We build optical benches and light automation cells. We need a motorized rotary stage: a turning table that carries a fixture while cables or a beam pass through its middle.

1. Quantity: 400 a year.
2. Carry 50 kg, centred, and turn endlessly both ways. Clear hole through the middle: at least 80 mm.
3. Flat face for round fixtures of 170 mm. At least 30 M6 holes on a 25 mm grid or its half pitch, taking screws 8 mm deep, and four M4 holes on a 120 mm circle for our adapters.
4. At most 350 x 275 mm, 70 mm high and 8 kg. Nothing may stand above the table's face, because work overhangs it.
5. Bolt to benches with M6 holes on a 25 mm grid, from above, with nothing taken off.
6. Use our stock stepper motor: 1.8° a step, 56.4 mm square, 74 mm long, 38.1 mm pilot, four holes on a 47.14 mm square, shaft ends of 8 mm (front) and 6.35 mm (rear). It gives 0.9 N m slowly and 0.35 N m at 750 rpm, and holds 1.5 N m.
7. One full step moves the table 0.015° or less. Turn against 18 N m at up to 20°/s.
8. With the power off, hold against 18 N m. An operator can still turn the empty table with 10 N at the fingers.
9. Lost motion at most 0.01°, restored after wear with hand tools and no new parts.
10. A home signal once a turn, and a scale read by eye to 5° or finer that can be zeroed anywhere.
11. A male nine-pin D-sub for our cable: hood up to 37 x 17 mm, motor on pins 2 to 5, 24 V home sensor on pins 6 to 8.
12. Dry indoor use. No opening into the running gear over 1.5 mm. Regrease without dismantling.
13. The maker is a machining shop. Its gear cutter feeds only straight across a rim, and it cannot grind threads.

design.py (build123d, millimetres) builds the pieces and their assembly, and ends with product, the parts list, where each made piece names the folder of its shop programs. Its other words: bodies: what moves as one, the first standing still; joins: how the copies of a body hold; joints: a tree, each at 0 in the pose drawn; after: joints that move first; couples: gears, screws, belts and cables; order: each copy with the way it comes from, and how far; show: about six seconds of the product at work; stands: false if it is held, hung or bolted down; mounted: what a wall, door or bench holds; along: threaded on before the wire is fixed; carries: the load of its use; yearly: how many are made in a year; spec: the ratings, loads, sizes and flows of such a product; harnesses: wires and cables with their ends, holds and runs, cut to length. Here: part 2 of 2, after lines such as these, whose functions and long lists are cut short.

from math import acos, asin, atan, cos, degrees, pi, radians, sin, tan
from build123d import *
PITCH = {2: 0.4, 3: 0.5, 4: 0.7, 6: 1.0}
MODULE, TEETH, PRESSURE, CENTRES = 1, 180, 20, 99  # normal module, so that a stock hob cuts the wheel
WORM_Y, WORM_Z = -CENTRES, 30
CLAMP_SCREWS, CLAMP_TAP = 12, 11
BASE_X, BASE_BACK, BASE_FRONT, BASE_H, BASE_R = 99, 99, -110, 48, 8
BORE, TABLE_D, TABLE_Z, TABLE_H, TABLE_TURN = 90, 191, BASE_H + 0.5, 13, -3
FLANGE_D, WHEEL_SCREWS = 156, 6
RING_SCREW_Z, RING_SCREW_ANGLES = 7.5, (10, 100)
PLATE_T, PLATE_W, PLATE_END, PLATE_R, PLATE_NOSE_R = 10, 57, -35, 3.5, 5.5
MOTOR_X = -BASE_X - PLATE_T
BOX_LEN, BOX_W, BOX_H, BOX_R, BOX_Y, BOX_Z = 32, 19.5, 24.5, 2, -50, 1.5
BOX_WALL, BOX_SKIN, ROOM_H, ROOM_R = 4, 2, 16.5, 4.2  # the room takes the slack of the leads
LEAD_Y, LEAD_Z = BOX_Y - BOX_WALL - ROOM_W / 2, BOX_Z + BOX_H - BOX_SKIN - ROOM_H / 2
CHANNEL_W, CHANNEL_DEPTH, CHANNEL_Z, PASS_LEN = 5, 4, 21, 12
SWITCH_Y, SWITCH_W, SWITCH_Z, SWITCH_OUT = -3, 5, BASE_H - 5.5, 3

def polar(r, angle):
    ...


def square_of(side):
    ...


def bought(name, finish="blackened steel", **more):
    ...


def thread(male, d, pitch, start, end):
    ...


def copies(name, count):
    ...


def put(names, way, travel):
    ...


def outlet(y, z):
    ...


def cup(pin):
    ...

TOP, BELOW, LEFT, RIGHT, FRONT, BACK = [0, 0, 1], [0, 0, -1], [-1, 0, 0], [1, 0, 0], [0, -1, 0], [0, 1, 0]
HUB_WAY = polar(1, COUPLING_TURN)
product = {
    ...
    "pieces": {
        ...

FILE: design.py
        "Jack post": bought("D-sub jack post M3x5", "nickel", material="brass C360", grams=1, threads=[thread(True, 3, PITCH[3], [0, 0, 0], [0, 0, -5])]),
        "Grommet": bought("grommet for a 4 mm lead, 7 mm hole, 2 mm wall", "black rubber", material="rubber NBR", grams=0.3),
        "Home switch": bought("Hall sensor 5 to 24 V 0.1 W, NPN, three leads", "black plastic", material="PBT-GF30", grams=1),
        "Magnet": bought("MAGNET 4x2", "nickel"),
        "Dowel": bought("ISO2338 4x24", "steel"),
        "Plate dowel": bought("ISO2338 4x12", "steel"),
        "Outer ring screw": bought("ISO10642 M4x16"),
        "Inner ring screw": bought("ISO10642 M4x16"),
        "Box screw": bought("ISO10642 M3x16"),
        "Wheel screw": bought("ISO4762 M4x16"),
        "Table screw": bought("ISO4762 M4x16"),
        "Housing screw": bought("ISO4762 M6x35"),
        "Plate screw": bought("ISO4762 M6x20"),
        "Motor screw": bought("ISO4762 M4x12"),
        "Cover screw": bought("ISO4762 M3x8"),
        "Hub screw": bought("ISO4762 M3x10"),
        "Switch screw": bought("ISO4762 M2x8"),
        "Scale screw": bought("ISO4026 M3x4"),
        "Draw screw": bought("ISO4762 M4x25"),
        "Push screw": bought("ISO4026 M4x20"),
        "Knob screw": bought("ISO4026 M4x5"),
    },
    "bodies": {
        "frame": ["Base-1"],
        "table": ["Table-1", "Spindle-1", "Worm wheel-1", "Main bearing inner-1", "Inner clamp ring-1", "Scale ring-1", "Magnet-1", *copies("Table screw", 4),
                  *copies("Wheel screw", WHEEL_SCREWS), *copies("Inner ring screw", CLAMP_SCREWS), *copies("Scale screw", 2)],
        "worm": ["Worm-1", "Worm nut-1", "Tail bearing inner-1", "Coupling spider-1", "Motor shaft-1", "Knob-1", "Knob screw-1",
                 *copies("Worm bearing inner", 2), *copies("Coupling hub", 2), *copies("Hub screw", 2)],
    },
    "joins": [
        *[[name, "Base-1", "press"] for name in copies("Dowel", 2) + copies("Plate dowel", 2)],
        *[[name, "Worm-1", "press"] for name in [*copies("Worm bearing inner", 2), "Tail bearing inner-1"]],
        ["Main bearing inner-1", "Spindle-1", "press"], ["Worm wheel-1", "Spindle-1", "press"],
        ["Coupling hub-1", "Worm-1", "clamp"], ["Coupling hub-2", "Motor shaft-1", "clamp"],
        ["Magnet-1", "Table-1", "glue"],
    ],
    "joints": [
        {"name": "worm", "type": "hinge", "on": "frame", "moves": "worm", "at": [0, WORM_Y, WORM_Z], "axis": RIGHT},
        {"name": "table", "type": "hinge", "on": "frame", "moves": "table", "at": [0, 0, TABLE_Z], "axis": TOP},
    ],
    "couples": [{"follows": "table", "drive": "worm", "ratio": -1 / TEETH, "between": ["Worm wheel-1", "Worm-1"]}],
    "order": [  # screws go in with medium thread locker and the teeth are greased
        {"put": ["Base-1"]},
        put(["Main bearing outer-1", "Main bearing inner-1"], TOP, 50),
        put("Outer clamp ring-1", TOP, 40),
        put(copies("Outer ring screw", CLAMP_SCREWS), TOP, 40),
        {"group": "spindle", "steps": [{"put": ["Spindle-1"]}, put("Worm wheel-1", BELOW, 35), put(copies("Wheel screw", WHEEL_SCREWS), TOP, 25)]},
        put("@spindle", TOP, 50),
        put("Inner clamp ring-1", BELOW, 15),
        put(copies("Inner ring screw", CLAMP_SCREWS), BELOW, 20),
        put("Home switch-1", TOP, 15),
        put("Switch screw-1", TOP, 15),
        {"group": "table", "steps": [{"put": ["Table-1"]}, put("Magnet-1", BELOW, 10)]},
        put("@table", TOP, 15),
        put(copies("Table screw", 4), TOP, 25),
        put("Scale ring-1", TOP, 20),
        *[put(name, [*polar(1, a), 0], 10) for name, a in zip(copies("Scale screw", 2), RING_SCREW_ANGLES)],
        {"group": "worm", "steps": [
            {"put": ["Worm-1"]},
            put(["Worm bearing inner-1", "Worm bearing outer-1"], LEFT, 40),
            put(["Worm bearing inner-2", "Worm bearing outer-2"], LEFT, 35),
            put("Worm nut-1", LEFT, 30),
            put(["Tail bearing inner-1", "Tail bearing outer-1"], RIGHT, 15)]},
        {"group": "drive", "steps": [
            {"put": ["Worm housing-1"]},
            put("@worm", LEFT, 130),
            put("Bearing nut-1", LEFT, 35),
            put("Coupling hub-1", LEFT, 20),
            put("Hub screw-1", [0, *HUB_WAY], 20)]},
        put("Mesh gib-1", BELOW, 30),
        put(copies("Dowel", 2), FRONT, 20),
        put("@drive", FRONT, 35),
        put(copies("Housing screw", 2), FRONT, 45),
        put(["Draw screw-1", "Push screw-1", "Grease nipple-1"], RIGHT, 35),  # the gib is set until the mesh is just free through a whole turn
        put(copies("Plate dowel", 2), LEFT, 15),
        {"group": "plate", "steps": [
            {"put": ["Connector box-1"]},
            put("Grommet-1", LEFT, 10),
            put("Motor plate-1", RIGHT, 15),
            put(copies("Box screw", 2), RIGHT, 20)]},
        put("@plate", LEFT, 20),
        put(copies("Plate screw", 2), LEFT, 25),
        put("Coupling spider-1", LEFT, 40),
        {"group": "motor", "steps": [
            {"put": ["Motor front cap-1", "Motor stator-1", "Motor rear cap-1", "Motor shaft-1"]},
            put("Coupling hub-2", RIGHT, 25),
            put("Hub screw-2", [0, HUB_WAY[1], -HUB_WAY[0]], 20)]},
        put("@motor", LEFT, 70),
        put(copies("Motor screw", 4), LEFT, 85),
        put("Coupling cover-1", FRONT, 50),
        put(copies("Cover screw", 2), RIGHT, 45),
        put("Knob-1", LEFT, 25),
        put("Knob screw-1", BELOW, 15),
        put("Socket-1", BACK, 15),
        put(copies("Jack post", 2), BACK, 15),
    ],
    "harnesses": [  # both leads come out through the cut-out; the socket is soldered and sleeved in the open, then pushed home
        {"name": "Motor lead", "after": "Knob screw-1",
         "ends": {"motor": {"on": "Motor rear cap-1", "by": "lead", "at": outlet(0, 0), "out": RIGHT,
                            "pins": {str(k + 1): outlet(*p) for k, p in enumerate(square_of(1.5))}},
                  "socket": {"on": "Socket-1", "by": "solder", "at": cup("3"), "out": FRONT, "pins": {p: cup(p) for p in "2345"}}},
         "holds": {"grommet": {"by": "Grommet-1", "at": [MOTOR_X - BOX_LEN + BOX_SKIN / 2, LEAD_Y, LEAD_Z], "along": RIGHT}},
         "runs": [{"via": ["motor", 50, "grommet"], "cover": "sleeve"}, ["grommet", 65, "socket"]],
         "wires": [[net, f"motor.{k + 1}", f"socket.{k + 2}", f"AWG24 {colour}", 2.8]
                   for k, (net, colour) in enumerate((("A+", "black"), ("A-", "green"), ("B+", "red"), ("B-", "blue")))]},
        {"name": "Home lead", "after": "Plate dowel-2",  # taped down before the plate's groove closes over it
         "ends": {"switch": {"on": "Home switch-1", "by": "lead", "at": [-BASE_X - SWITCH_OUT / 2, SWITCH_Y, SWITCH_Z], "out": BELOW, "row": BACK, "pitch": 0.9},
                  "socket": {"on": "Socket-1", "by": "solder", "at": cup("7"), "out": FRONT, "pins": {p: cup(p) for p in "678"}}},
         "holds": {name: {"by": "tape", "on": "Base-1", "at": [-BASE_X - 1.3, y, CHANNEL_Z], "along": FRONT} for name, y in (("side", PLATE_END + 5), ("groove", LEAD_Y + 11))},
         "runs": [{"via": ["switch", 42, [-BASE_X - 1.5, SWITCH_Y - 2, CHANNEL_Z + 5], "side", 19, "groove"], "cover": "sleeve"},
                  ["groove", 80, [MOTOR_X + 3, LEAD_Y - 1, CHANNEL_Z], [MOTOR_X - 4, LEAD_Y - 3, CHANNEL_Z - 2], [MOTOR_X - 24, LEAD_Y - 4, CHANNEL_Z - 1], "socket"]],
         "wires": [[net, f"switch.{k + 1}", f"socket.{k + 6}", f"AWG28 {colour}", 0.02]
                   for k, (net, colour) in enumerate((("+24V", "brown"), ("HOME", "black"), ("GND", "blue")))]},
    ],
    "show": [{"move": {"worm": 180 * TEETH}, "seconds": 7.2, "steady": True}],
    "carries": [{"on": ["Table-1"], "newtons": 540}],
    "stands": False,
    "mounted": ["Base-1"],
    "spec": {
        "size": [313, 227.5, 61.5], "grams": 7200, "volts": 24, "watts": 45,
        "mates": [["Motor plate-1", "NEMA 23 mount"], ["Table-1", "M6"], ["Base-1", "holes 150"]],
        # One turn of the worm; the motor gives 0.9 N m at low speed, 0.35 at the top speed, and holds 1.5
        "work": [{"drive": "worm", "by": "motor", "out": "table", "travel": 360 / TEETH, "newtons": 20000, "rated": 900}],
        "loads": [{"on": "Table-1", "newtons": 540, "way": BELOW}, {"joint": "table", "newton_metres": 20}],
    },
}
